**Kick-off: palletizing robot arm for sacks**

Many plants that bag feed, fertiliser and cement still stack by hand. We will build them a palletizing robot arm with a sack gripper. They run their machines themselves and pay for every repair. Their own fitters must be able to change drives, bearings and cables with ordinary tools, using parts from trade suppliers.

**What it must do**
- Sacks: up to 50 kg, 340 to 430 mm wide, about 600 mm long, 100 to 160 mm thick.
- Rate: 500 sacks an hour.
- Gripper position repeats within ±5 mm.
- Pick-up: from a conveyor 900 mm above the floor, up to 2.5 m from the robot's turning axis.
- Set-down: pallets of 1,200 × 1,000 mm, long side facing the robot, centre 1.8 m from the axis. They stand on roller tracks, with their decks 400 mm above the floor. Stacks rise to 1,800 mm above the floor.
- Swing: 300°, so that one robot serves several pallets.
- If power or air fails, neither the arm nor the sack may fall.

**What it must fit**
- Foundation pad: 1,000 mm square.
- Site hoist: 1,000 kg for the whole machine.
- Supply: 400 V three-phase, 15.55 kW of motors in total; air at 6 bar.
- Tool face: ISO 9409-1-125-6-M10, so that customers can fit other grippers.
- Halls are indoors and full of abrasive, partly corrosive dust.

**Business**
- 200 machines a year.
- Works cost: €30,000, without the control cabinet, which is a separate project.

Processes and suppliers are open. Please come back with a layout, the loads behind it, and an honest list of what it does not do well.

---

## What the pallets ask of the arm

Sack centres on the pallet lie about 1.47 to 2.15 m from the turning axis. The conveyor asks for 2.5 m. I choose a lower arm of 1,250 mm and a forearm of 1,350 mm, with the shoulder 210 mm ahead of the turning axis and the tool axis 240 mm beyond the wrist. Full reach is 210 + 1,250 sin 60° + 1,350 + 240 = 2,880 mm. With a sack the controller ends it at 2,790 mm, to spare the shoulder.

Height decides the stand. With the forearm at most 10° above level, the tines reach 2.18 m over the whole pallet if the shoulder is 1,320 mm up. On the floor, without the 750 mm table, they would reach only 1.43 m, short of the 1.8 m stack.

The worst load is a 50 kg sack plus about 50 kg of gripper at 2,790 mm.

## Keeping the sack level without another motor

| Choice | Taken | Rejected, and why |
|---|---|---|
| Level tool | Two rods and a triangle, forming two parallelograms | A driven wrist must hold 100 kg × 9.81 × 0.24 m = 235 N m, with one more motor, reducer and brake |
| Elbow drive | On the elbow | A drive at the shoulder spares that axis 62 kg × 9.81 × 1.08 m = 660 N m, but adds crank, push rod and pivots |
| Waist gears | Spur pair before the reducer | After it, 0.24 mm of tooth play at 124 mm radius moves the sack 5.4 mm; before it, 0.15 mm |
| Structure | Welded plate and tube | Castings need patterns, spread over only 200 sets a year |
| Grip | Fingers under the sack | Suction must seal on dusty sacks |

Sack and gripper load the front rod with these 235 N m at a lever of at least 180 mm, so 1.3 kN. A 48 × 3 tube buckles near 120 kN over 1,350 mm.

## Four driven axes

Each rating is motor torque × ratio × 0.8, or the reducer's own limit where that is lower. The waist's peak is its drive's current limit.

| Axis | Motor, ratio | Rated / peak, N m | Need |
|---|---|---|---|
| Waist | 28.4 N m, 138 | 3,100 / 4,900 | Full speed, 105°/s, in an estimated 0.7 s at full reach |
| Shoulder | 48 N m, 192 | 5,500 / 12,250 | About 5,440 to hold, 9,500 to start a lift |
| Elbow | 18.6 N m, 171 | 2,500 / 6,100 | About 2,350 to hold |
| Tool | 2.39 N m, 81 | 155 / 410 | About 85 to start a turn |

The rods keep the wrist level, so the sack's lever on the shoulder ends at the wrist: 100 kg × 9.81 × 2.34 m = 2,300 N m. The links make up the rest. At the elbow, sack, gripper and wrist take 128 kg × 9.81 × 1.35 m = 1,700 N m.

Cycloidal reducers carry the next link on their own main bearings, which saves a slewing ring. A lift during a full swing tilts the waist with an estimated 13,900 N m; its bearings are allowed 20,580.

## Plate boxes between round joints

The lower arm is a 250 × 150 mm box of 6 mm plate. Its section modulus is 322,000 mm³, so 9,500 N m gives 30 MPa, and the drive's peak of 12,250 N m gives 38. The forearm is 190 × 120 mm, of 5 mm plate: 6,100 N m over 159,000 mm³ gives 38 MPa. At its driven end each runs into a barrel with a 14 mm wall, open at one side so that the screws can be reached.

Welding distorts the reducer seats. They are therefore left with stock, and bored after stress relief.

| Pieces | Material | Process |
|---|---|---|
| Table | S235 | Sawn square tube, laser-cut plate |
| Turntable, arms, triangle, wrist bracket | S355 | Laser-cut plate, sawn tube, turned webs; welded, then bored |
| Centre gear, pinion | 42CrMo4 | Turned, hobbed, hardened |
| Stub shaft, rod pins, wrist shaft | 42CrMo4 | Turned, ground |
| Cable tube, caps, spacers | C45 | Turned |
| Motor flanges, gripper plates | 6061-T6 | Turned, milled or laser-cut |
| Tool flange | 7075-T6 | Turned |
| Gripper beams | 6063-T6 | Slotted profile, sawn |
| Fingers and bars | Stainless 304 | Bent rod, drilled flat bar, welded |
| Connector box | DC01 | Laser-cut, folded |

Bought: motors, reducers, bearings, seals, cylinders, valves, guide rails and plugs.

## Holding a sack that may leak

Two combs of eight 12 mm fingers swing under the sack, and a presser holds it down with 990 N. Each finger carries (490 + 990) / 16 = 93 N. Even at its tip, 125 mm out, that is 68 MPa at the weld to its bar, whose fatigue is still to be worked out.

A 63 mm cylinder pulls each jaw shut: 1,682 N × 94.3 mm = 159 N m. Sack and presser ask an estimated 128 N m in a full swing. Pilot check valves on all three cylinders trap the air if supply or current fails.

A handwheel sets 289 to 469 mm of clear width between the combs, measured over the screw heads on their bars. Its lead screw and the jaws' guide rails lie open to the dust, so they are of rustproof steel, with wipers on nuts and carriages. The rails are 200 mm long; at 180 mm the wipers would run up to 7 mm off their ends. The presser closes from 187 to 63 mm above the tines.

## Cables that turn with the waist

The harness rises through a 60 mm bore in the waist. It is free for 1,240 mm, from the connector box on the table to a clamp on the turning deck. At either end of ±165° it twists 165 / 1.24 = 133° a metre, of 180 allowed. The arm's lines plug in at a plate on the turntable, so each harness is changed alone. Slack loops serve shoulder, elbow and wrist.

## Building it, and taking it apart again

1. Anchor the table; fit base flange and cable tube.
2. Lower the turntable with its reducer; screw it from below.
3. Fit shoulder reducer and waist drive, and feed in the waist's harness; then fit shoulder motor, lower arm, elbow drive, forearm.
4. Fit triangle, wrist and rods; check the level.
5. Hang the gripper; clamp and plug in the arm's lines; zero each axis on a pin.

Each large motor comes off with four M12 screws. At shoulder and elbow the arm must be propped first, since the brake goes with the motor. This need is missed so far: before release, each of these joints needs an adjustable strut, supplied with the machine and pinned to both links, that holds 5,440 and 2,350 N m in whatever pose the motor failed. Still to be worked out are the pin seats on turntable and arms, and strut lengths that keep a lever through 90° at the shoulder and 127° at the elbow. At a lever of 300 mm the shoulder's strut carries 18 kN. The model has neither struts nor seats. The jaw cylinders' pivots have replaceable dry bushes. A waist runaway bends a stop pin, which is then changed.

## Check against the brief

| Target | Verdict |
|---|---|
| 50 kg | To be tested; by estimate the drives hold it at the 2.5 m asked |
| Sack sizes | Met: 289 to 469 mm wide, 63 to 187 mm thick; the combs carry 474 of the 600 mm length |
| 500 an hour | Planned cycle 6.4 s, 562 an hour; to be tested |
| ±5 mm | To be tested |
| Conveyor at 2.5 m | Reach met: 2.79 m at 900 mm height; the conveyor needs gaps for the fingers |
| Pallet and stack | Reach met: 1.40 to 2.47 m at deck height, 2.18 m high; release beside neighbours to be tested |
| 300° swing | Met: 330° |
| Nothing falls | Motor brakes and check valves; to be tested. Brake torques aren't set yet: shoulder and elbow need at least 29 and 14 N m at the motor |
| Pad | Met for size: feet span 820 mm; the anchors' pull is still to be calculated |
| 1,000 kg | Estimates run from 760 to 875 kg; to be weighed together with the spreader frame |
| Supply | Met: 400 V, 15.55 kW, 6 bar |
| Tool face | Met: six M10 on a 125 mm circle, 80 mm recess, 10 mm dowel |
| Dust | Lip seals, sealed bearings, gasketed box; the gripper's guide rails and lead screw lie open, in rustproof steel and with wipers; its bare aluminium and blackened shafts need a finish against corrosion; to be tested |
| Own fitters, trade parts | Missed for the shoulder and elbow motors, until struts can hold the arm; otherwise catalogue drives, bearings and seals, changes to be tried |
| €30,000 | Not costed; quotes for 200 sets a year are needed before release; plate weldments, rods instead of a fifth drive, and one motor face on three axes serve it |

Trade-offs, some of them still open:
- With a full sack at 2,790 mm the shoulder uses 99% of its rated torque, the price of the motor on the elbow. At 2,880 mm it would have to hold 5,600 N m, or 102%. The elbow uses 94%. Both rest on estimated weights: weigh the parts before release and, if they are heavier, cut the reach or fit a larger reducer at the shoulder, and fit a larger one with a higher ratio at the elbow, which a shorter reach does not spare.
- A pallet standing on the floor cannot be filled. With tines at 150 mm the arm covers only 1.65 to 2.10 m.
- The tine tips dip 22 mm as they open, and the legs swing out about 170 mm. Beside a finished neighbour the sack must be released above it, and drops by about its own thickness. The buyer must say whether his sacks bear that; if not, the jaws must open in less room.
- The fingers can lift a sack only from rollers or bars with gaps at their 66 mm pitch. Whether the buyer's conveyor has them is to be asked; if not, its pick-up end must be changed.
- Resetting the width across its whole range takes 45 turns.

Fatigue sets the thickness of the arms' plates. With 5 mm on the lower arm and 4 mm on the forearm, stress at the barrel welds would range over an estimated 69 MPa, of 74 allowed, while the weight estimates alone spread by 15%, and a crack there would drop the arm. With 6 and 5 mm it ranges over 69 × 272 / 322 = 58 MPa, or 67 if the weights are 15% higher. The thicker plates add 12 kg, which costs 90 mm of reach with a sack. Before release the welds must be proved with strain gauges.

design.py (build123d, millimetres) builds the pieces and their assembly, and ends with product, the parts list, where each made piece names the folder of its shop programs. Its other words: bodies: what moves as one, the first standing still; joins: how the copies of a body hold; joints: a tree, each at 0 in the pose drawn; stops: copies that meet at the end of a range; loops: pins that close a linkage; couples: gears, screws, belts and cables; cables: drawn only; order: each copy with the way it comes from, and how far; show: about six seconds of the product at work; stands: false if it is held, hung or bolted down; mounted: what a wall, door or bench holds; carries: the load of its use; yearly: how many are made in a year; spec: the ratings, loads, sizes and flows of such a product; drives: what moves each axis; tools: tool points with their payload. Part 1 of 6:

FILE: design.py
"""Four-axis sack palletizer on a welded table, with a pneumatic finger gripper."""

from collections import defaultdict
from math import acos, atan2, ceil, cos, degrees, dist, pi, radians, sin, sqrt, tan
from types import SimpleNamespace as Sizes

from build123d import *


# ---------------------------------------------------------------- axes and pose
# The arm works in the XZ plane and reaches toward -x. Sizes named _Y are depths across that plane.
SHOULDER_X, SHOULDER_Z = -210, 1320
LOWER_L, FORE_L = 1250, 1350
REAR_LINK, FRONT_LINK = (420, 235), (-295, 235)  # short sides of the two parallelograms
TOOL_X, TOOL_Z = -240, -113  # tool flange, from the wrist pivot
TABLE_TURN, LOWER_LEAN, FORE_DROP, TOOL_TURN, JAW_OPEN = 28, 13, 34.5, 35, 48

# ---------------------------------------------------------------- fits, threads, fasteners
PILOT_PLAY, PIN_PLAY, RUN_PLAY, STACK_PLAY, LEAD_IN, VENT_D = 0.08, 0.04, 0.06, 0.3, 1, 6
WELD_GAP = 0.1  # cut edges are dressed to fit in the welding jig; beads and bevels are left out
SPOT_FACE, ZERO_D = 2, 8  # seats faced after welding; reamed holes that take a pin through two links where an axis is at zero
SEAT_TIGHT, JOURNAL_TIGHT, SEAL_TIGHT = 0.01, 0.01, 0.4  # interference of bearings in housings (M7) and on shafts (k5), and of lip seals; shoulders and circlips locate the rings
PITCH = {3: 0.5, 4: 0.7, 5: 0.8, 6: 1, 8: 1.25, 10: 1.5, 12: 1.75, 16: 2}
TAP_DRILL = {3: 2.5, 4: 3.3, 5: 4.2, 6: 5, 8: 6.8, 10: 8.5, 12: 10.2, 16: 14}
CLEAR = {3: 3.4, 4: 4.5, 5: 5.5, 6: 6.6, 8: 9, 10: 11, 12: 13.5, 16: 17.5, 20: 22}
CAP_HEAD = {3: 5.5, 4: 7, 5: 8.5, 6: 10, 8: 13, 10: 16, 12: 18, 16: 24}
COUNTERBORE = {5: 10, 6: 11, 8: 15, 10: 18, 12: 20, 16: 26}
KEY_AF = {3: 2.5, 4: 3, 5: 4, 6: 5, 8: 6, 10: 8, 12: 10, 16: 14}
SUNK_HEAD = 2.24  # ISO 10642 head, in diameters

# ---------------------------------------------------------------- bought units
# Cycloidal reducers: z runs from the output face to the input end.
WAIST_RV = Sizes(out=300, body=340, wall=10, flange=400, lip=10, z0=77, z1=107, length=123, pcd=372, holes=16, screw=12, centre=72,
                 bolt=16, bolt_depth=32, clusters=((250, (-24, -12, 0, 12, 24)),), crank_r=105, spur_r=45, spur_z=108, cord=3, ratio=35.61, grams=85000)
SHOULDER_RV = Sizes(out=250, body=328, wall=16, flange=370, lip=10, z0=88, z1=123, length=135, pcd=348, holes=24, screw=12, centre=54,
                    bolt=16, bolt_depth=32, clusters=((160, (-10, 10)), (210, (-28, -14, 0, 14, 28))), crank_r=61, spur_r=46, spur_z=3, cord=3, ratio=192, grams=57200)
ELBOW_RV = Sizes(out=250, body=284, wall=6, flange=325, lip=10, z0=18, z1=48, length=125, pcd=304, holes=16, screw=12, centre=54,
                 bolt=16, bolt_depth=32, clusters=((160, (-10, 10)), (210, (-21, -7, 7, 21))), crank_r=61, spur_r=46, spur_z=3, cord=3, ratio=171, grams=44000)
WRIST_RV = Sizes(out=100, body=124, wall=4, flange=145, lip=6, z0=24, z1=44, length=62, pcd=135, holes=16, screw=6, centre=32,
                 bolt=8, bolt_depth=15, clusters=((82, (-15, 15)),), crank_r=25, spur_r=18, spur_z=1.5, cord=2, ratio=81, grams=4700)
# Servo motors: z runs from the flange face to the encoder. Standard faces: 180 square with pilot 114.3, and 80 square with pilot 70.
FRAME_180 = dict(size=180, flange_t=18, pilot=114.3, pilot_h=3, pcd=200, screw=12, shaft=35, shaft_l=79, key=(10, 3), hub=50, draw=8, cap_d=100, cap_h=45, plug_r=150)
WAIST_MOTOR = Sizes(**FRAME_180, length=255, grams=23000)
SHOULDER_MOTOR = Sizes(**FRAME_180, length=345, grams=35000)
ELBOW_MOTOR = Sizes(**FRAME_180, length=205, grams=18000)
WRIST_MOTOR = Sizes(size=80, flange_t=8, pilot=70, pilot_h=3, pcd=90, screw=6, shaft=19, shaft_l=35, key=(6, 2.5), hub=28, draw=5, cap_d=74, cap_h=22, plug_r=62, length=126, grams=3000)
MOTOR_SEAM, MOTOR_TIE, MOTOR_TIES = 1.5, 8, (84, 136)
# Bearings and lip seals: bore, outside, width.
ROD_BEARING, WRIST_BEARING, TRIANGLE_BEARING, GEAR_BEARING = (30, 62, 16), (45, 75, 16), (60, 95, 18), (80, 100, 10)
TUBE_SEAL, MOTOR_SEAL, ADAPTER_SEAL, PIVOT_SEAL = (70, 85, 8), (50, 72, 8), (28, 40, 7), (55, 80, 8)
CLIPS = {62: Sizes(t=2, groove_w=2.15, groove_d=65), 75: Sizes(t=2.5, groove_w=2.65, groove_d=78), 95: Sizes(t=3, groove_w=3.15, groove_d=98.5)}  # DIN 472, by bore
CORD, GLANDS = 3, {3: Sizes(w=4, depth=2.4), 2: Sizes(w=2.7, depth=1.6)}  # O-ring grooves, by cord: squeezed 20%

# ---------------------------------------------------------------- table
TABLE_W, TABLE_H, TOP_T, TOP_HOLE = 700, 750, 16, 320
TOP_SPOT_D, TOP_SPOT = 424, 1  # the table's height is that of this spot face, under the base flange
LEG_W, RAIL_W, LEG_PITCH = 100, 80, 590
TABLE_WALL, LOW_RAIL_WALL = 4, 2  # the low rails only tie the anchored feet
# A diaphragm in each leg backs the lower walls of the top rails. The waist's rated torque both ways, with the tilt of full reach, ranges over 61 MPa at their welds
LEG_DIAPHRAGM_T, LEG_DIAPHRAGM_HOLE = 6, 30
# Threads for eye bolts, which come out once the robot stands. Four over the legs lift it whole, by a spreader frame, with the lower arm leant back and
# the forearm folded in; three in the deck lift the turntable level; the bare arms hang in round slings
TABLE_EYE, DECK_EYE, DECK_EYES = 16, 12, ((-295, -200), (285, -200), (60, 215))
FOOT_W, FOOT_T, FOOT_OUT, FOOT_CORNER, FOOT_DRAIN = 180, 10, 25, 100, 20
ANCHORS = ((60, -30), (-30, 60))  # M20
TOP_Z = TABLE_H + TOP_SPOT - TOP_T
LEG_L, RAIL_L = TOP_Z - FOOT_T, LEG_PITCH - LEG_W
BOX_L, BOX_W, BOX_H, BOX_T, BOX_R, BOX_Z = 330, 140, 90, 2, 2, 440  # the connector box stands on end beside the far leg, and is welded to it
BOX_PLATE_T, BOX_RIM, BOX_LEDGE = 5, 20, 4  # its flange
BOX_ARM_W, BOX_ARM_L, BOX_ARM_REACH, BOX_ARM_PITCH, BOX_ARM_LAP = 40, 125, 30, 280, 40  # two arms, folded from the flange, lap the leg and leave room for the key of the waist's stop
COVER_T, COVER_SCREWS, COVER_GASKET_T, COVER_GAP = 3, (6, 3), 3, 2.4  # screws along and across; the gasket is squeezed 20%
GASKET_T, GASKET_GAP = 2, 1.7  # of the battery lid: squeezed 15%
SOCKET_CUT, SOCKET_HOLES, SOCKETS = (108, 35), (130, 35), ((-55, 31), (-55, -31))  # heavy-duty connectors, size 24B: power, signals
ENTRY, ENTRY_CUT, ENTRY_HOLES, ENTRY_CELL, ENTRY_Z = (120, 58, 17), (86, 44), (103, 32), 21, 58  # split cable entry frame, size 16B, in the box's lower end
SHOULDER_POWER_D, POWER_D, SMALL_POWER_D, SIGNAL_D, LEAD_WIRE_D, EARTH_WIRE_D, SUPPLY_D, HOSE_D, BRANCH_D = 16, 14, 9, 7, 4, 5, 10, 8, 6  # cables and hoses
# The harness through the waist: each line's diameter, its place in the round bundle and its place in the entry frame
BUNDLE = {"shoulder power": (SHOULDER_POWER_D, (5.5, 11.5), (31.5, -10.5)), "waist power": (POWER_D, (13.5, -1.5), (10.5, -10.5)), "elbow power": (POWER_D, (-10, 3.5), (10.5, 10.5)),
          "wrist power": (SMALL_POWER_D, (-3, -6.5), (-10.5, 10.5)), "air": (SUPPLY_D, (3.5, -15.5), (-31.5, -10.5)), "earth": (EARTH_WIRE_D, (-13, 13), (27, 15)),
          "shoulder signal": (SIGNAL_D, (-6, 16), (35, 7)), "waist signal": (SIGNAL_D, (12, -12.5), (-10.5, -10.5)), "elbow signal": (SIGNAL_D, (-16.5, -6), (-27, 15)),
          "wrist signal": (SIGNAL_D, (-12, -12.5), (-36, 15)), "trunk": (SIGNAL_D, (-6, -16.5), (-31.5, 6.5))}
BUNDLE_D, LOOP_Z = 42, 175  # it hangs in a half circle about this height, from the box to the waist's axis
PARTITION_X, GROMMET_D, GROMMET_BORE = 60, 9, 4  # between the motors' contacts and the battery
UNION_AT, UNION_D, EARTH_STUDS = (38, -35), 20, ((42, 24), (42, 52))
EARTH_D, EARTH_LUG_T, EARTH_LUG_L, EARTH_LUG_H, EARTH_WASHER_T, EARTH_THREAD = 5, 1, 22, 3.2, 0.6, 10
DECK_EARTHS, LOWER_EARTHS, FORE_EARTH = ((-100, 10), (50, -215)), ((400, -183), (700, -150)), (420, -2)  # straps bridge waist, shoulder and elbow; the spots are left bare
BOARD_PLUG, HOLDER_AT, HOLDER_PEGS, PEG_D = (40, 15), (-26, -8), ((2.75, 6), (49.23, -6)), 2.64  # first pins of plug and AA holder
BOARD_L, BOARD_W, BOARD_T, BOARD_HOLES, BOARD_AT, STANDOFF_H, STANDOFF_D = 100, 60, 1.6, (90, 50), (112, 0), 8, 4.2
HATCH, LID, LID_HOLES, CLINCH_D = (106, 66, 4), (130, 90, 6), (118, 78), 5.4  # the battery board comes out on its lid

# ---------------------------------------------------------------- waist
BASE_D, BASE_RIM_T, BASE_BOSS_D, BASE_H, BASE_FILLET, SEAT_DEPTH = 420, 16, 320, 30, 5, 4
BASE_POCKET = (216, 14)  # in its underside, within the carrier screws
BASE_PCD, BASE_BOLTS, DOWEL_D, DOWEL_L, DOWEL_IN, DOWEL_SEAT = 385, 16, 12, 24, 9, 10.5
TUBE_BORE, TUBE_L, TUBE_FLANGE_D, TUBE_FLANGE_T, TUBE_COLLAR_L, TUBE_RING_Z = 60, 183, 88, 5, 18, 12  # cable tube
MODULE, GEAR_TEETH, PINION_TEETH, BACKLASH = 2, 124, 32, 0.12
GEAR_W, GEAR_BORE, GEAR_PCD, GEAR_RECESS_D, GEAR_RECESS_H, GEAR_Z = 16, 86, 102, 220, 7, 911
PINION_Z, PINION_W, PINION_NOSE, PINION_ANGLE = 910, 18, 5, -36
PINION_CAP_D, PINION_CAP_T, PINION_CAP_SPIGOT = 46, 3.5, 10
DECK_X0, DECK_X1, DECK_Y0, DECK_Y1, DECK_R, DECK_T, DECK_Z = -360, 370, -260, 250, 45, 20, 930
SUB_T, SUB_INSET, SUB_REAR_INSET, SUB_BEVEL, SUB_RIM, SUB_HUB_D = 25, 5, 25, 20, 28, 440
CHAMBER_D, LOBE_D, PINION_BORE, MOTOR_PAD_T = 330, 76, 90, 20
SEAT_D, SEAT_T, SEAT_THREAD = 404, 22, 18
BEARING_RELIEF_D, BEARING_FLOAT = 94, 1  # the gear's bearing floats in the deck
DECK_PORT, WAIST_DRAIN = (-140, -45), (125, 40)  # grease goes in at the top
DRUM_D, DRUM_T, DRUM_Z, DRUM_SEAM = 430, 2, 780, 1
# A runaway at full speed and reach, 2600 J, bends the waist's stop pin by 20 degrees
WAIST_STOP_D, WAIST_STOP_L, STOP_SOCKET_D, STOP_SOCKET_FLOOR = 50, 236, 76, 10
LUG_R, WAIST_LUG_T, WAIST_LUG_W, WAIST_LUG_H = 307, 40, 70, 60
WAIST_ZERO_R, SHOULDER_ZERO_R, ZERO_EAR_R, ELBOW_ZERO_R, ELBOW_ZERO, TOOL_ZERO_R = 240, 205, 16, 215, 30, 100  # the elbow's zero is an angle between the arms
HARNESS_CLAMP, HARNESS_CLAMP_SCREWS, HARNESS_CLAMP_Z = (71, 58, 30), 52, 31  # split clamp DIN 3015-1, size 5, over the cable tube
CLAMP_BRACKET, CLAMP_BRACKET_GAP = (110, 48, 6), (76, 12)
PLUG_PLATE_AT, PLUG_PLATE, PLUG_PLATE_T, PLUG_PLATE_FOOT = (-34, -150), (132, 158), 3, 32  # before the waist motor: the arm's lines plug in here
PLUG_PITCH, PLUG_ROW, PLUG_PLATE_SCREWS, COUPLER_D = 44, 90, ((-44, -19), (44, -19)), 25
PLUGS = {"elbow power": (-1, 1), "wrist power": (0, 1), "elbow signal": (-1, 0), "wrist signal": (0, 0), "trunk": (1, 1), "air": (1, 0)}  # column and row
ADAPTER_W, ADAPTER_H, ADAPTER_CORNER, ADAPTER_SPIGOT_H, ADAPTER_BORE, ADAPTER_SEAL_Z = 176, 35, 14, 6, 60, 14
UPRIGHT_Y, UPRIGHT_T, UPRIGHT_X0, UPRIGHT_HEAD_R, UPRIGHT_TOP, UPRIGHT_X1 = 45, 25, -350, 190, 1455, 205
CABLE_WINDOW, UPRIGHT_WINDOW, UPRIGHT_BORE = (-52, 62, 1060), (85, 230, 985, 1255), 268
UPRIGHT_CLAMPS = ((265, -200), (455, -90))  # from the shoulder axis, behind the waist motor: for the posts of the turntable's fixture
GUSSET_W, GUSSET_H, GUSSET_T, GUSSET_TOE, GUSSET_X = 160, 220, 8, 25, 240
# Behind the upright, a collar round the motor and a closed pedestal lead the arm's side loads down to the deck; its sides stand between the reducer's threads
COLLAR_D, COLLAR_WALL, COLLAR_L, PEDESTAL_W, PEDESTAL_DEPTH, PEDESTAL_SIDE_T, PEDESTAL_BACK_T, PEDESTAL_HEAD_R, PEDESTAL_BLEND = 324, 8, 114, 220, 100, 8, 8, 182, 150
SHELF_X0, SHELF_X1, SHELF_Y0, SHELF_Y1, SHELF_T = -25, 210, 15, 102, 20
POST_X0, POST_HEEL, PIN_BOSS_R = 23, 35, 54
TIE_BAR_W, TIE_BAR_WALL, TIE_BAR_L, TIE_BAR_AT = 40, 3, 130, (-135, 1085)

# ---------------------------------------------------------------- arms
LOWER_H, LOWER_W, LOWER_WALL, LOWER_Y = 250, 150, 6, -195  # fatigue at the barrel welds sets both walls
FORE_H, FORE_W, FORE_WALL = 190, 120, 5
COPE_LAND, BARREL_PROUD = 4, 4
BARREL_D, BARREL_WALL = 280, 14  # open at one end: the wall alone keeps it round under the arm's plates
WEB_D, WEB_T, WEB_PROUD, WEB_BEVEL = 264, 30, 10, 5  # the web's rim lies on the barrel's end; its spigot is bevelled for the seam in the bore
HEAD_D, HEAD_WALL, HEAD_RING_D, HEAD_RING_T, HEAD_RING_Y, FACE_RING_T = 305, 6, 330, 35, -118, 20
HEAD_PLATE_T, HEAD_SPOT_D, HEAD_EARS = 40, 334, (178, 11, 78)  # reach, radius and angle of two ears by which the arm's fixture holds the ring, clear of its seam and its face
DIAPHRAGM_T, DIAPHRAGM_HOLE, DIAPHRAGM_CORNER, LOWER_DIAPHRAGMS, FORE_DIAPHRAGMS = 5, 80, 12, (176, 610, 960), (230, 660, 1160)
FLANGE_D, FLANGE_T, FLANGE_PILOT, FLANGE_PILOT_H, FLANGE_PCD, FLANGE_SCREWS, FLANGE_BORE = 280, 20, 230, 14, 256, 12, 60
FLANGE_THREAD, ELBOW_PILOT_H = 17, 5
FLOOR_RIM, FLOOR_GAP = 10, 2  # the floor of the head takes the elbow reducer's input end and shuts it
GREASE_PIPE_D, GREASE_PIPE_L = 10, 100  # from the elbow's flange to that floor
PORT_R, PLUG_RECESS_D, PLUG_RECESS_H = 101, 45, 8
ELBOW_DRAIN, TOOL_DRAIN_D, TOOL_DRAIN_R, TOOL_DRAIN_Z, TOOL_DRAIN_SPOT = (95, 60), 8, 38, 32, (14, 1)  # the grease leaves past a spur gear
SHOULDER_CLOCK, SHOULDER_CASE_CLOCK, ELBOW_CASE_CLOCK, ELBOW_MOTOR_CLOCK = 15, 7.5, 3.5, -10
NOSE_HUB_D, NOSE_HUB_L = 92, 156
STOP_W, STOP_T, STOP_R, PAD_L, PAD_T = 32, 25, 179, 40, 12
SHOULDER_STOP_H, SHOULDER_STOP_SPAN, SHOULDER_STOP_SCREWS, SHOULDER_STOPS = 45, 54, 4, (22.5, 187.5)
SHOULDER_LUG_L, SHOULDER_LUG_FOOT, SHOULDER_LUG_ROOT, SHOULDER_LUG_NECK = 118, 240, (56, 25), 76
ELBOW_STOP_H, ELBOW_STOP_FLOOR, ELBOW_STOP_R, ELBOW_STOP_SPAN, ELBOW_STOP_SCREWS = 25, 12, 193, 58, 3
ELBOW_STOPS = (ELBOW_CASE_CLOCK - 11.25, ELBOW_CASE_CLOCK + 191.25)
ELBOW_LUG_W, ELBOW_LUG_L = 20, 206
DROP_STOPS, EAR_W = (-13, 85), 40  # the forearm's least and greatest drop, where the lug's far end meets an ear of the triangle
CLAMP_W, CLAMP_T, CLAMP_SPAN, CLAMP_H, CLAMP_FOOT, CLAMP_LIP = 20, 2, 68, 17, 24, 12
LOWER_CLAMPS, FORE_CLAMPS, LOWER_CLAMP_Y, FORE_CLAMP_Y = (300, 650, 1000), (490, 800, 1100), -172, 30
# The wrist's lines arch over the elbow in a sleeve, in the plane of the forearm and beside the stop blocks. An outrigger holds its rear end there
SLEEVE_D, SLEEVE_Y, SLEEVE_CLIPS, SLEEVE_ARCH = 24, -32, (1050, 330), ((196, -14), (204, 20), (234, 54), (250, 92), (234, 128), (206, 162))  # the arch: radius and angle
SLEEVED = {"wrist power": (-6, 0), "wrist signal": (-2, 7), "trunk": (-1, -7), "air": (6, -2), "earth": (5, 7)}  # across and outward
OUTRIGGER_W, OUTRIGGER_T, OUTRIGGER_L, CLIP_W, CLIP_T, CLIP_REACH = 40, 5, 155, 15, 2, 21

# ---------------------------------------------------------------- levelling linkage
LINK_Y, LINK_T, LINK_BAR_W, TRIANGLE_BOSS_R = 95, 16, 50, 90
TRIANGLE_HUB_D, TRIANGLE_HUB_L, TRIANGLE_HUB_Y, TRIANGLE_GAP, TRIANGLE_LIP = 120, 68, 70, 24, 4
STUB_D, STUB_FLANGE_D, STUB_FLANGE_T, STUB_PCD, STUB_PILOT_D, STUB_PILOT_H = 68, 112, 15, 90, 45, 6
ROD_D, ROD_WALL, EYE_D, EYE_W, EYE_FLAT, EYE_LIP, EYE_LIP_D, ROD_Y = 48, 3, 100, 56, 43, 12, 54, 126
PIN_COLLAR_D, CAP_D, CAP_T, END_PLAY = 37, 55, 8, 0.5

# ---------------------------------------------------------------- wrist
WRIST_X0, WRIST_Z0, WRIST_Z1, WRIST_GAP, WRIST_SIDE_T, WRIST_FLOOR_T, WRIST_FLOOR_X1, WRIST_WALL_T = -350, -65, 75, 164, 8, 20, -110, 6
HORN_X1, WRIST_DRAINS, WRIST_SPOT_D = -145, (170, 130), 150
PIVOT_HEAD_D, PIVOT_HEAD_T, PIVOT_THREAD_L, PIVOT_NUT = 100, 8, 25, (65, 13)  # self-locking slotted nut M45 x 1.5
PIVOT_OVERRUN, PIVOT_WASHER_T = 3, 8  # the journal runs on through the far side, even of a bracket welded 2 too wide; a washer spans its end and the relief
WRIST_ADAPTER_D, WRIST_ADAPTER_H = 148, 45
TOOL_D, TOOL_T, TOOL_NECK_D, TOOL_SEAT = 160, 23, 110, 3
TOOL_PCD, TOOL_RECESS_D, TOOL_RECESS_H, TOOL_DOWEL_D, TOOL_DOWEL_SEAT, SPIGOT_H = 125, 80, 8, 10, 13, 6  # ISO 9409-1-125-6-M10
VALVE_BRACKET_T, VALVE_BRACKET_R, VALVE_BRACKET_H, VALVE_BRACKET_OUT, VALVE_BRACKET_FOOT, VALVE_Z = 8, 12, 40, 90, 65, -17
VALVE_W, VALVE_L, VALVE_H, VALVE_OUT = 27, 78, 40, 12
VALVE_SCREWS, VALVE_BRACKET_SCREWS = (36, 70), (28, 52)
JUNCTION, JUNCTION_Z, JUNCTION_SCREWS, JUNCTION_PORTS = (120, 28, 18), 44, (-50, 50), (-48, -16, 16)  # sensor box behind the front wall

# ---------------------------------------------------------------- gripper: x along the beams, y along the fingers, z up, with 0 at the flange
MOUNT_L, MOUNT_T, CHEEK_H, CHEEK_R, CHEEK_SCREWS, MOUNT_SCREWS = 250, 20, 70, 10, (-105, 105), (-80, 0, 80)
LEDGE_W, LEDGE_PLAY, LEDGE_DOWEL_X, LEDGE_DOWEL_D, LEDGE_DOWEL_L = 12, 0.1, 40, 6, 16  # the mount plate lies in a rebate of each cheek
BEAM_L, BEAM_W, BEAM_H, BEAM_Y, BEAM_CORE = 860, 30, 60, 85, 6.8
SLOT = ((4.1, 0), (4.1, 2.2), (8.25, 2.2), (8.25, 5.2), (4.5, 9))  # half of a slot 8: half width, depth
BEAM_VOID = ((12.8, 4.5), (8.9, 4.5), (4.5, 9))
END_T, LEAD_Y, LEAD_D, LEAD_PITCH, JOURNAL_D, BUSH_D, BUSH_FLANGE, BUSH_TIGHT = 12, 55, 16, 2, 12, 16, 2, 0.04
SHIM_D, SHIM_T, NUT_L = 18, 1, 23  # shim rings at both shoulders are stacked to suit the sawn beams, and leave the lead screw 0.3 of end play
HANDWHEEL_D, HANDWHEEL_X = 80, -480
JAW_X, WIDTH_IN, WIDTH_OUT = 180, 40, 50
END_NOTCH = (62, 36)  # it lets the rear pivot of the jaw cylinder pass
GUIDE_L, GUIDE_X0, GUIDE_HOLES, CARRIAGE_L, CARRIAGE_H, CARRIAGE_HOLES, CARRIAGE_THREAD = 200, 86, (40, 100, 160), 102, 30, (50, 32), 6  # profile rail size 20; the carriage has 5 of wipers at each end, which stay on the rail
SLIDE_T, SLIDE_SINK, SLIDE_STEPS, LEVER_SLOT = 12, 5, ((-104, 25), (-75, 25), (-75, 122), (110, 122), (110, 70), (200, 70), (200, 25), (240, 25)), (-62, 34, 18)
NUT_X, NUT_BRACKET_T, NUT_BRACKET_W, NUT_BRACKET_TOP, NUT_D, NUT_SCREW_PITCH, NUT_FOOT_PITCH = 182, 16, 28, 27, 22, 36, 15
PILLOW_Y, PILLOW_H, PILLOW_HOLES, PILLOW_FOOT_T, JAW_SHAFT_D = 44, 36.5, 105, 15, 25  # UCP205
SWING_Y, SWING_T, SWING_BOSS_R, FLATS_AF, JAW_WASHER_D, JAW_WASHER_T = 128, 15, 42, 19, 40, 4
SLIT_W, SLIT_BACK, PINCH_AT, PINCH_SEAT, PINCH_THREAD = 4, 36, 26, 18, 18  # a screw draws the slit boss shut on the shaft's flats
SWING_OUTLINE = ((74, -41), (72, -120), (56, -205), (28, -205), (28, -60))  # jaw closed
LEVER_L, LEVER_T, LEVER_ANGLE, LEVER_HUB_R, LUG_END_R, CLEVIS_PIN_D = 98, 12, 75, 24, 13, 12
LEVER_BOSS_D, LEVER_BOSS_L, EYE_BUSH_D = 44, 25, 14  # the eyes of lever and lug have dry bushes
KEY_W, KEY_H, KEY_L, KEY_SEAT = 8, 7, 28, 4  # DIN 6885 A
ANCHOR_AT, ANCHOR_FOOT, ANCHOR_SCREWS = (215, 97), (-15, 25), (-6, 16)  # rear pivot of the jaw cylinder
CYLINDER_W, CYLINDER_BORE, CYLINDER_STROKE, CYLINDER_Z0, CYLINDER_L, FORK_W = 76, 63, 80, 24, 125, 25
FINGER_D, FINGER_HOLE, FINGER_X, FINGER_TOP, FINGER_LEG, FINGER_TINE, FINGER_R, FINGERS, FINGER_PITCH = 12, 12.2, 18, -66, 177, 125, 20, 8, 66
BAR_W, BAR_T, BAR_L, BAR_ZS = 20, 12, 490, (-80, -190)
BRIDGE_L, BRIDGE_T, BRIDGE_Z, BRIDGE_SCREWS = 90, 12, -67, (-30, 30)
PRESSER_BODY, PRESSER_SCREWS, PRESSER_BORE, PRESSER_STROKE, PRESSER_YOKE_T, PRESSER_RODS = (72, 84, 169), (54, 48), 50, 125, 14, 66  # it closes to 63 above the tines
PRESS_PLATE, PRESS_SCREWS = (170, 300, 6), (44, 50)
REGULATOR_X, MANIFOLD_X, FITTING_Z, FITTING_SCREW_PITCH = 14, 74, -42, 44
HOSE_HOLE, HOSE_AT = 10, (-60, -46)  # through the cheeks, for the hose to the presser's valve

# ---------------------------------------------------------------- sizes that follow
DECK_TOP, SUB_Z = DECK_Z + DECK_T, DECK_Z - SUB_T
WAIST_RV_Z = TABLE_H + BASE_H - SEAT_DEPTH
MOTOR_PAD_TOP = DECK_TOP + MOTOR_PAD_T
PINION_L = MOTOR_PAD_TOP + ADAPTER_H - WAIST_MOTOR.pilot_h - PINION_Z  # it butts on the shoulder of the motor's shaft
SHOULDER_FACE_Y, ELBOW_FACE_Y = UPRIGHT_Y + SPOT_FACE - SHOULDER_RV.z1, HEAD_RING_Y + ELBOW_RV.z1  # output faces of the reducers
LOWER_NEAR_Y = LOWER_Y - LOWER_W / 2 - BARREL_PROUD
SHOULDER_BARREL_L = SHOULDER_FACE_Y + SEAT_DEPTH - WEB_PROUD - LOWER_NEAR_Y
FORE_BARREL_Y = ELBOW_FACE_Y - SEAT_DEPTH + WEB_PROUD
FORE_BARREL_L = FORE_W / 2 + BARREL_PROUD - FORE_BARREL_Y
HEAD_L = HEAD_RING_Y - HEAD_RING_T - LOWER_NEAR_Y
WEB_SPIGOT_D = BARREL_D - 2 * BARREL_WALL - 2 * WELD_GAP
STUB_Y = ELBOW_FACE_Y - SEAT_DEPTH + WEB_T
STUB_SHOULDER = TRIANGLE_HUB_Y + TRIANGLE_LIP - STUB_Y
TRIANGLE_STACK = 2 * TRIANGLE_BEARING[2] + TRIANGLE_GAP
PIN_COLLAR_L = ROD_Y - EYE_W / 2 + EYE_LIP - LINK_Y
PIN_JOURNAL_END = PIN_COLLAR_L + 2 * ROD_BEARING[2]
WRIST_SPACER_L = NOSE_HUB_L - 2 * PIVOT_SEAL[2] - 4 * WRIST_BEARING[2] - 4
SEAL_RING_L = (WRIST_GAP - WRIST_SPACER_L) / 2 - 2 * WRIST_BEARING[2]
KEY_Z = (LEVER_BOSS_L - LEVER_T) / 2
WRIST_W = WRIST_GAP + 2 * WRIST_SIDE_T
WRIST_RV_Z = WRIST_Z0 + WRIST_FLOOR_T - SPOT_FACE - WRIST_RV.z0
TOOL_H = WRIST_RV_Z + TOOL_SEAT - TOOL_Z
BRIDGE_W = 2 * BEAM_Y - BEAM_W - LEDGE_PLAY
MOUNT_W = BRIDGE_W + 2 * LEDGE_W
BEAM_Z, BEAM_BOTTOM = -CHEEK_H - BEAM_H / 2, -CHEEK_H - BEAM_H
SLIDE_TOP = BEAM_BOTTOM - CARRIAGE_H
JAW_Z = SLIDE_TOP - SLIDE_T - PILLOW_H
ANCHOR_H = ANCHOR_AT[1] - SLIDE_T - PILLOW_H
JAW_SHAFT_L = 2 * (SWING_Y + SWING_T - END_PLAY)

LOW, HIGH = (Align.CENTER, Align.CENTER, Align.MIN), (Align.CENTER, Align.CENTER, Align.MAX)
FLIP, SIDE = Rot(180, 0, 0), Rot(90, 0, 0)


# ================================================================ helpers
def polar(r, angle):
    return r * cos(radians(angle)), r * sin(radians(angle))


def bolt_circle(pcd, count, start=None):
    """Even places on a circle; without a start they straddle the X axis."""
    return [polar(pcd / 2, (180 / count if start is None else start) + 360 * k / count) for k in range(count)]


def corners(length, width, x=0, y=0):
    return [(x + sx * length / 2, y + sy * width / 2) for sx, sy in ((1, 1), (-1, 1), (-1, -1), (1, -1))]


def clusters(rv):
    """The carrier's screws stand in three groups, one on each of its pillars."""
    return [polar(pcd / 2, pillar + a) for pillar in (0, 120, 240) for pcd, angles in rv.clusters for a in angles]


def tangent(point, centre, r, side):
    """Where a line from a point touches a circle."""
    a = degrees(atan2(point[1] - centre[1], point[0] - centre[0]) + side * acos(r / dist(point, centre)))
    return centre[0] + polar(r, a)[0], centre[1] + polar(r, a)[1]


def broken(points):
    """An outline in which each corner (a, b, c) is chamfered by c."""
    out = []
    for before, p, after in zip([points[-1], *points], points, [*points[1:], points[0]]):
        for q in (before, after) if len(p) > 2 else (None,):
            f = p[2] / dist(p[:2], q[:2]) if q else 0
            out.append((p[0] + (q[0] - p[0]) * f, p[1] + (q[1] - p[1]) * f) if q else p)
    return out


def outline(points, plane=Plane.XY):
    points = broken(points)
    if sum(a[0] * b[1] - b[0] * a[1] for a, b in zip(points, [*points[1:], points[0]])) < 0:
        points.reverse()
    return plane * Face(Wire.make_polygon(points))


def section(points):
    """Half section of a round piece, as radius and height."""
    return outline(points, Plane.XZ)


def sleeve(bore, outside, z0, z1, edge=0):
    return [(r / 2, z, edge) if edge and r else (r / 2, z) for r, z in ((bore, z0), (outside, z0), (outside, z1), (bore, z1))]


def bent(line, t, r, plane):
    """Section of a strip that is bent square along a centre line."""
    ways = [(Vector(b) - Vector(a)).normalized() for a, b in zip(line, line[1:])]
    lefts = [Vector(-w.Y, w.X) for w in ways]
    mitres = [lefts[0], *(a + b for a, b in zip(lefts, lefts[1:])), lefts[-1]]
    sides = {s: [Vector(p) + m * (s * t / 2) for p, m in zip(line, mitres)] for s in (1, -1)}
    face = Face(Wire.make_polygon(sides[-1] + sides[1][::-1]))
    for s, points in sides.items():
        for p, a, b in zip(points[1:], ways, ways[1:]):
            face = face.fillet_2d(r if s * a.cross(b).Z > 0 else r + t, [face.vertices().sort_by_distance(p)[0]])
    return plane * face


def at(places, z=0, turn=Location()):
    return [Pos(x, y, z) * turn for x, y in places]


def bore(d, depth):
    Cylinder(d / 2, depth, align=HIGH, mode=Mode.SUBTRACT)


def tapped(d, depth):
    """A blind thread, and the core hole three pitches deeper."""
    bore(d, depth)
    bore(TAP_DRILL[d], depth + 3 * PITCH[d])


def countersunk(d):
    CounterSinkHole(CLEAR[d] / 2, SUNK_HEAD * d / 2, counter_sink_angle=90)


def counterbored(d, depth=None):
    CounterBoreHole(CLEAR[d] / 2, COUNTERBORE[d] / 2, depth or d + 1)


def seat(d, depth):
    """A bored seat with its lead-in."""
    bore(d, depth)
    Cone(d / 2 - 1, d / 2 + LEAD_IN, LEAD_IN + 1, align=HIGH, mode=Mode.SUBTRACT)


def gear_outline(teeth):
    """Involute teeth at 20 degrees, one of them on the X axis."""
    pitch_r = MODULE * teeth / 2
    base_r, root_r, tip_r = pitch_r * cos(radians(20)), pitch_r - 1.25 * MODULE, pitch_r + MODULE
    involute = lambda r: degrees(tan(a := acos(min(base_r / r, 1))) - a)
    half = lambda r: degrees((pi * MODULE / 2 - BACKLASH) / 2 / pitch_r) + involute(pitch_r) - involute(r)
    radii, edges = (root_r, pitch_r, tip_r), []
    for k in range(teeth):
        a, step = 360 * k / teeth, 360 / teeth
        edges += [Edge.make_three_point_arc(*(polar(r, a - half(r)) for r in radii)),
                  Edge.make_three_point_arc(*(polar(tip_r, a + s * half(tip_r)) for s in (-1, 0, 1))),
                  Edge.make_three_point_arc(*(polar(r, a + half(r)) for r in radii[::-1])),
                  Edge.make_three_point_arc(*(polar(root_r, a + b) for b in (half(root_r), step / 2, step - half(root_r))))]
    return Face(Wire(edges))


def box_tube(width, height, wall, r, x0, x1):
    """Hollow section along X."""
    with BuildPart() as part:
        with BuildSketch(Plane.YZ.offset(x0)):
            RectangleRounded(width, height, r)
            RectangleRounded(width - 2 * wall, height - 2 * wall, r - wall, mode=Mode.SUBTRACT)
        extrude(amount=x1 - x0)
    return part.part


def turned(points, grooves=()):
    with BuildPart() as part:
        revolve(section(points), Axis.Z)
        for groove in grooves:
            revolve(section(groove), Axis.Z, mode=Mode.SUBTRACT)
    return part.part


def clip_groove(d, z):
    return sleeve(d - 2, CLIPS[d].groove_d, z, z + CLIPS[d].groove_w)


def inner_grooves(d, gap):
    """For the two circlips between two bearings that stand this far apart."""
    return [clip_groove(d, z) for z in (CLIPS[d].t - gap / 2 - CLIPS[d].groove_w, gap / 2 - CLIPS[d].t)]


def ring_groove(d, z, cord=CORD):
    """For an O-ring on a pilot that enters the bore d."""
    return sleeve(d - 2 * GLANDS[cord].depth, d + 2, z - GLANDS[cord].w / 2, z + GLANDS[cord].w / 2)


def grease_port():
    bore(8, 12)
    Hole(TAP_DRILL[8] / 2)


# ================================================================ table
BASE_DOWELS, TABLE_ZERO, TABLE_EYES = bolt_circle(BASE_PCD, 2), (0, WAIST_ZERO_R), corners(LEG_PITCH, LEG_PITCH)
STOP_AT = ((LEG_PITCH - RAIL_W - STOP_SOCKET_D) / 2,) * 2  # in the corner between two rails


def make_table_top():
    with BuildPart() as part:
        with BuildSketch():
            RectangleRounded(TABLE_W, TABLE_W, 10)
            Circle(TOP_HOLE / 2, mode=Mode.SUBTRACT)
            with Locations(STOP_AT):
                Circle((WAIST_STOP_D + 1) / 2, mode=Mode.SUBTRACT)
        extrude(amount=TOP_T)
        with Locations((0, 0, TOP_T)):
            bore(TOP_SPOT_D, TOP_SPOT)
        with Locations(*bolt_circle(BASE_PCD, BASE_BOLTS)):
            Hole(16 / 2)
        with Locations(*at(BASE_DOWELS, TOP_T - TOP_SPOT)):
            bore(DOWEL_D, DOWEL_SEAT)
        with Locations(TABLE_ZERO):
            Hole(ZERO_D / 2)
        with Locations(*TABLE_EYES):
            Hole(TABLE_EYE / 2)
    return part.part


def make_table_leg():
    return box_tube(LEG_W, LEG_W, TABLE_WALL, 2 * TABLE_WALL, 0, LEG_L)


def make_leg_diaphragm():
    inside = LEG_W - 2 * (TABLE_WALL + WELD_GAP)
    with BuildPart() as part:
        with BuildSketch():
            RectangleRounded(inside, inside, TABLE_WALL + 1)
            Circle(LEG_DIAPHRAGM_HOLE / 2, mode=Mode.SUBTRACT)
        extrude(amount=LEG_DIAPHRAGM_T)
    return part.part


def rail(wall):
    with BuildPart() as part:
        add(box_tube(RAIL_W, RAIL_W, wall, 2 * wall, -RAIL_L / 2, RAIL_L / 2))
        with Locations((0, RAIL_W / 2, 0)):  # vent
            Cylinder(VENT_D / 2, 3 * wall, rotation=(90, 0, 0), mode=Mode.SUBTRACT)
    return part.part


def make_table_rail():
    return rail(TABLE_WALL)


def make_low_rail():
    return rail(LOW_RAIL_WALL)


def make_table_foot():
    with BuildPart() as part:
        with BuildSketch() as sketch:
            Rectangle(FOOT_W, FOOT_W)
            chamfer(sketch.vertices().sort_by_distance((FOOT_W, FOOT_W))[0], FOOT_CORNER)
            fillet(sketch.vertices(), 15)
            with Locations(*ANCHORS):
                Circle(CLEAR[20] / 2, mode=Mode.SUBTRACT)
            with Locations((-FOOT_OUT, -FOOT_OUT)):
                Circle(FOOT_DRAIN / 2, mode=Mode.SUBTRACT)
        extrude(amount=FOOT_T)
    return part.part


BOX_X, BOX_Y, BOX_MID = (BOX_L - BOX_T) / 2, (BOX_W - BOX_T) / 2, BOX_T / 2
BOX_ENDS = [(-BOX_X, BOX_H), (-BOX_X, BOX_MID), (BOX_X, BOX_MID), (BOX_X, BOX_H)]
BOX_TROUGH = [(-BOX_Y, BOX_H), (-BOX_Y, BOX_MID), (BOX_Y, BOX_MID), (BOX_Y, BOX_H)]
BOX_RELIEF, BOX_INSIDE, BOX_SIDE_L = BOX_T + BOX_R + 1, BOX_W - 2 * BOX_T - 2 * WELD_GAP, BOX_L + 2 * BOX_R
SOCKET_SCREWS = [p for socket in SOCKETS for p in corners(*SOCKET_HOLES, *socket)]
LID_SCREWS = corners(*LID_HOLES[::-1], *BOARD_AT)
BOX_MOUTH, ENTRY_SCREWS = Plane((-BOX_L / 2, 0, ENTRY_Z), x_dir=(0, 1, 0), z_dir=(-1, 0, 0)).location, corners(*ENTRY_HOLES)
BOX_SCREWS = [((BOX_L + BOX_RIM) * (i / (COVER_SCREWS[0] - 1) - 0.5), (BOX_W + BOX_RIM) * (j / (COVER_SCREWS[1] - 1) - 0.5))
              for i in range(COVER_SCREWS[0]) for j in range(COVER_SCREWS[1]) if i % (COVER_SCREWS[0] - 1) == 0 or j % (COVER_SCREWS[1] - 1) == 0]


def make_connector_box():
    """The sides lap over the ends; the four corners and their reliefs are welded shut. Plugs and inserts pass through the cut-out in its lower end."""
    with BuildPart() as part:
        extrude(bent(BOX_ENDS, BOX_T, BOX_R, Plane.XZ), BOX_INSIDE / 2, both=True)
        with GridLocations(0, BOX_W, 1, 2):
            Box(BOX_SIDE_L, 2 * BOX_RELIEF, BOX_RELIEF, align=LOW, mode=Mode.SUBTRACT)
        extrude(bent(BOX_TROUGH, BOX_T, BOX_R, Plane.YZ), BOX_L / 2 - BOX_RELIEF, both=True)
        with Locations((0, 0, BOX_RELIEF)), GridLocations(0, 2 * BOX_Y, 1, 2):
            Box(BOX_SIDE_L, BOX_T, BOX_H - BOX_RELIEF, align=LOW)
        with Locations(*SOCKETS):
            Box(*SOCKET_CUT, 3 * BOX_T, mode=Mode.SUBTRACT)
        with BuildSketch(), Locations(BOARD_AT):
            RectangleRounded(*HATCH, rotation=90)
        extrude(amount=BOX_T, mode=Mode.SUBTRACT)
        for places, d in ((SOCKET_SCREWS + LID_SCREWS, CLINCH_D), ([UNION_AT], UNION_D + 0.5), (EARTH_STUDS, EARTH_D)):
            with Locations(*places):
                Hole(d / 2)
        with Locations(BOX_MOUTH):
            Box(*ENTRY_CUT, 3 * BOX_T, mode=Mode.SUBTRACT)
            with Locations(*ENTRY_SCREWS):
                bore(CLINCH_D, BOX_T)
    return part.part


GROMMET_AT = (SOCKETS[1][1] / 2, BOX_H / 2)


def make_box_partition():
    with BuildPart() as part:
        extrude(outline([(-BOX_INSIDE / 2, BOX_T, BOX_R), (BOX_INSIDE / 2, BOX_T, BOX_R), (BOX_INSIDE / 2, BOX_H), (-BOX_INSIDE / 2, BOX_H)]), BOX_T)
        with Locations(GROMMET_AT):
            Hole(GROMMET_D / 2)
    return part.part


def cover_outline(screw_d):
    with BuildSketch() as sketch:
        RectangleRounded(BOX_L + 2 * BOX_RIM, BOX_W + 2 * BOX_RIM, BOX_RIM / 2)
        with Locations(*BOX_SCREWS):
            Circle(screw_d / 2, mode=Mode.SUBTRACT)
    return sketch.sketch


BOX_ARM_Y = -BOX_W / 2 - BOX_RIM - BOX_ARM_REACH
BOX_ARM_LINE = [(-BOX_W / 2 - BOX_RIM, BOX_PLATE_T / 2), (BOX_ARM_Y + BOX_PLATE_T / 2, BOX_PLATE_T / 2), (BOX_ARM_Y + BOX_PLATE_T / 2, BOX_PLATE_T - BOX_ARM_L)]


def box_flange_outline():
    with BuildSketch() as sketch:
        add(cover_outline(5))
        RectangleRounded(BOX_L - 2 * BOX_LEDGE, BOX_W - 2 * BOX_LEDGE, BOX_LEDGE, mode=Mode.SUBTRACT)
    return sketch.sketch


def make_box_plate():
    """The box is welded to it all round, inside the ring of screws; its arms are welded to the leg."""
    with BuildPart() as part:
        extrude(box_flange_outline(), BOX_PLATE_T)
        for side in (1, -1):
            extrude(bent(BOX_ARM_LINE, BOX_PLATE_T, BOX_PLATE_T, Plane.YZ.offset(side * BOX_ARM_PITCH / 2)), BOX_ARM_W / 2, both=True)
    return part.part


def make_box_gasket():
    with BuildPart() as part:
        with BuildSketch():
            add(cover_outline(CLEAR[5]))
            RectangleRounded(BOX_L - BOX_LEDGE, BOX_W - BOX_LEDGE, BOX_LEDGE, mode=Mode.SUBTRACT)
        extrude(amount=COVER_GASKET_T)
    return part.part


def make_box_cover():
    """It carries nothing, and comes off with all cables in place."""
    with BuildPart() as part:
        extrude(cover_outline(CLEAR[5]), COVER_T)
    return part.part


def make_lid_gasket():
    with BuildPart() as part:
        with BuildSketch():
            RectangleRounded(*LID)
            RectangleRounded(*HATCH, mode=Mode.SUBTRACT)
            with Locations(*corners(*LID_HOLES)):
                Circle(CLEAR[4] / 2, mode=Mode.SUBTRACT)
        extrude(amount=GASKET_T)
    return part.part


def make_battery_lid():
    with BuildPart() as part:
        with BuildSketch():
            RectangleRounded(*LID)
        extrude(amount=BOX_T)
        with Locations(*corners(*LID_HOLES)):
            Hole(CLEAR[4] / 2)
        with Locations(*corners(*BOARD_HOLES)):
            Hole(STANDOFF_D / 2)
    return part.part


def make_battery_board():
    with BuildPart() as part:
        Box(BOARD_L, BOARD_W, BOARD_T, align=LOW)
        with Locations(*corners(*BOARD_HOLES)):
            Hole(3.2 / 2)
        with Locations(HOLDER_AT), Locations(*HOLDER_PEGS):
            Hole(PEG_D / 2)
    return part.part


# ================================================================ waist
def make_base_flange():
    with BuildPart() as part:
        Cylinder(BASE_D / 2, BASE_RIM_T, align=LOW)
        Cylinder(BASE_BOSS_D / 2, BASE_H, align=LOW)
        fillet(part.edges().filter_by(GeomType.CIRCLE).group_by(Axis.Z)[1].sort_by(SortBy.RADIUS)[0], BASE_FILLET)
        with Locations((0, 0, BASE_H)):
            seat(WAIST_RV.out, SEAT_DEPTH)
            bore(TUBE_FLANGE_D, SEAT_DEPTH + TUBE_FLANGE_T)
            Hole(TUBE_BORE / 2)
        with Locations(*clusters(WAIST_RV), *bolt_circle(BASE_PCD, BASE_BOLTS)):
            Hole(CLEAR[16] / 2)
        with Locations(*BASE_DOWELS):
            Hole(DOWEL_D / 2)
        with Locations(FLIP):
            bore(*BASE_POCKET)
        with Locations(Pos(*polar(*WAIST_DRAIN)) * FLIP):  # grease outlet
            grease_port()
    return part.part


def flat_bar(t, w, length):
    with BuildPart() as part:
        Box(t, w, length, align=LOW)
    return part.part


STOP_PIN = sleeve(0, WAIST_STOP_D - 0.1, 0, WAIST_STOP_L, LEAD_IN)
STOP_SOCKET = [(CLEAR[12] / 2, 0), (STOP_SOCKET_D / 2, 0, LEAD_IN), (STOP_SOCKET_D / 2, RAIL_W), (WAIST_STOP_D / 2, RAIL_W, LEAD_IN),
               (WAIST_STOP_D / 2, STOP_SOCKET_FLOOR), (CLEAR[12] / 2, STOP_SOCKET_FLOOR)]


def make_waist_stop():
    with BuildPart() as part:
        revolve(section(STOP_PIN), Axis.Z)
        with Locations(FLIP):
            tapped(12, 24)
    return part.part


def make_stop_socket():
    return turned(STOP_SOCKET)


TUBE_FOOT_R, TUBE_COLLAR_R, TUBE_FOOT_T = (TUBE_FLANGE_D - PILOT_PLAY) / 2, (WAIST_RV.centre - PILOT_PLAY) / 2, TUBE_FLANGE_T - STACK_PLAY / 2

CABLE_TUBE = [(TUBE_BORE / 2, 0, 2), (TUBE_FOOT_R, 0, 0.5), (TUBE_FOOT_R, TUBE_FOOT_T), (TUBE_COLLAR_R, TUBE_FOOT_T), (TUBE_COLLAR_R, TUBE_COLLAR_L),
              (TUBE_SEAL[0] / 2, TUBE_COLLAR_L + 2), (TUBE_SEAL[0] / 2, TUBE_L, 1.5), (TUBE_BORE / 2, TUBE_L, 2)]
TUBE_GROOVE = ring_groove(WAIST_RV.centre, TUBE_RING_Z)


def make_cable_tube():
    return turned(CABLE_TUBE, [TUBE_GROOVE])


GEAR_BLANK = [(GEAR_BORE / 2, 0, LEAD_IN), (MODULE * (GEAR_TEETH + 2) / 2, 0), (MODULE * (GEAR_TEETH + 2) / 2, GEAR_W),
              (GEAR_RECESS_D / 2, GEAR_W), (GEAR_RECESS_D / 2, GEAR_W - GEAR_RECESS_H, 2), (GEAR_BORE / 2, GEAR_W - GEAR_RECESS_H)]
GEAR_SCREWS = bolt_circle(GEAR_PCD, 6)


def make_centre_gear():
    with BuildPart() as part:
        extrude(gear_outline(GEAR_TEETH), GEAR_W)
        revolve(section([(0, GEAR_W), *GEAR_BLANK[3:5], (0, GEAR_W - GEAR_RECESS_H)]), Axis.Z, mode=Mode.SUBTRACT)
        with Locations(FLIP):
            seat(GEAR_BORE, GEAR_W)
        with Locations(*GEAR_SCREWS):
            Hole(CLEAR[6] / 2)
    return part.part


PINION_BLANK = [(WAIST_MOTOR.shaft / 2, 0), (MODULE * (PINION_TEETH + 2) / 2, 0), (MODULE * (PINION_TEETH + 2) / 2, PINION_W), (WAIST_MOTOR.hub / 2, PINION_W),
                (WAIST_MOTOR.hub / 2, PINION_L, PINION_NOSE), (WAIST_MOTOR.shaft / 2, PINION_L, LEAD_IN)]


def keyway(motor):
    """Width, and depth from the axis."""
    return motor.key[0], motor.shaft / 2 + motor.key[1] + 0.3


def make_waist_pinion():
    with BuildPart() as part:
        extrude(gear_outline(PINION_TEETH), PINION_W)
        Cylinder(WAIST_MOTOR.hub / 2, PINION_L, align=LOW)
        chamfer(part.edges().sort_by(Axis.Z)[-1], PINION_NOSE)
        with Locations((0, 0, PINION_L)):
            seat(WAIST_MOTOR.shaft, PINION_L)
        Box(*keyway(WAIST_MOTOR)[::-1], PINION_L, align=(Align.MIN, Align.CENTER, Align.MIN), mode=Mode.SUBTRACT)
    return part.part


CAP_SPIGOT_R, CAP_SINK = WAIST_MOTOR.shaft / 2 - 0.1, (SUNK_HEAD * 8 - CLEAR[8]) / 2
PINION_CAP = [(CLEAR[8] / 2, -PINION_CAP_SPIGOT), (CAP_SPIGOT_R, -PINION_CAP_SPIGOT, LEAD_IN), (CAP_SPIGOT_R, 0), (PINION_CAP_D / 2, 0), (PINION_CAP_D / 2, PINION_CAP_T),
              (SUNK_HEAD * 8 / 2, PINION_CAP_T), (CLEAR[8] / 2, PINION_CAP_T - CAP_SINK)]


def make_pinion_cap():
    """It draws the pinion home, and shuts its bore and keyway against the grease."""
    return turned(PINION_CAP)


PINION_AT = polar(MODULE * (GEAR_TEETH + PINION_TEETH) / 2, PINION_ANGLE)
WAIST_CASE_SCREWS, MOTOR_SCREWS = bolt_circle(WAIST_RV.pcd, WAIST_RV.holes), bolt_circle(WAIST_MOTOR.pcd, 4)
DECK_SEAT_D, DECK_SEAT_H, DECK_ZERO = GEAR_BEARING[1] + 0.02, GEAR_BEARING[2] + BEARING_FLOAT, polar(WAIST_ZERO_R, 45)
# Screws hold seat ring and motor pad on frame and deck from the welding jig until they are bored; their threads stay behind
FRAME_HOLDS, DECK_THREAD = bolt_circle(WAIST_RV.pcd, 4, PINION_ANGLE + 180 / WAIST_RV.holes), 12
PAD_HOLDS = [(PINION_AT[0] + x, PINION_AT[1] + y) for x, y in MOTOR_SCREWS]
PLUG_PLATE_HOLES = [(PLUG_PLATE_AT[0] + x, PLUG_PLATE_AT[1] + y) for x, y in PLUG_PLATE_SCREWS]


def deck_outline():
    with BuildSketch() as sketch:
        with Locations(((DECK_X0 + DECK_X1) / 2, (DECK_Y0 + DECK_Y1) / 2)):
            RectangleRounded(DECK_X1 - DECK_X0, DECK_Y1 - DECK_Y0, DECK_R)
    return sketch.sketch


def make_deck():
    """Both seats open toward the gears."""
    with BuildPart() as part:
        extrude(deck_outline(), DECK_T)
        with Locations(FLIP):
            seat(DECK_SEAT_D, DECK_SEAT_H)
            bore(BEARING_RELIEF_D, DECK_T - TUBE_SEAL[2])
        with Locations(Pos(0, 0, DECK_T - TUBE_SEAL[2]) * FLIP):
            seat(TUBE_SEAL[1], TUBE_SEAL[2])
        with Locations((*DECK_PORT, DECK_T)):
            grease_port()
        with Locations(PINION_AT):
            Hole(LOBE_D / 2)
        with Locations(DECK_ZERO):
            Hole(ZERO_D / 2)
        with Locations(*DECK_EYES):
            Hole(DECK_EYE / 2)
        with Locations(*at(DECK_EARTHS, DECK_T)):
            tapped(EARTH_D, EARTH_THREAD)
        with Locations(*at(PLUG_PLATE_HOLES + PAD_HOLDS, DECK_T)):
            tapped(6, DECK_THREAD)
    return part.part


def adapter_outline():
    return outline([(*p, ADAPTER_CORNER) for p in corners(ADAPTER_W, ADAPTER_W)])


def make_motor_pad():
    with BuildPart() as part:
        extrude(adapter_outline(), MOTOR_PAD_T)
        with Locations((0, 0, MOTOR_PAD_T)):
            seat(PINION_BORE, MOTOR_PAD_T)
        with Locations(*MOTOR_SCREWS):
            Hole(12 / 2)
    return part.part


CLAMP_BRACKET_HOLES = [(s * HARNESS_CLAMP_SCREWS / 2, HARNESS_CLAMP_Z) for s in (1, -1)]


def make_gland_bracket():
    """It straddles the seal, and holds the split clamp of the harness over the middle of the cable tube."""
    with BuildPart() as part:
        with BuildSketch() as sketch:
            Rectangle(*CLAMP_BRACKET[:2], align=(Align.CENTER, Align.MIN))
            fillet(sketch.vertices().group_by(Axis.Y)[-1], 10)
            RectangleRounded(CLAMP_BRACKET_GAP[0], 2 * CLAMP_BRACKET_GAP[1], 5, mode=Mode.SUBTRACT)
        extrude(amount=CLAMP_BRACKET[2])
        with Locations(*CLAMP_BRACKET_HOLES):
            Hole(6 / 2)
    return part.part


PLUG_PLATE_LINE = [(-PLUG_PLATE_FOOT, PLUG_PLATE_T / 2), (PLUG_PLATE_T / 2, PLUG_PLATE_T / 2), (PLUG_PLATE_T / 2, PLUG_PLATE[1])]
PLUG_HOLES = {name: (column * PLUG_PITCH, PLUG_ROW + row * PLUG_PITCH, (UNION_D if name == "air" else COUPLER_D) + 0.5) for name, (column, row) in PLUGS.items()}
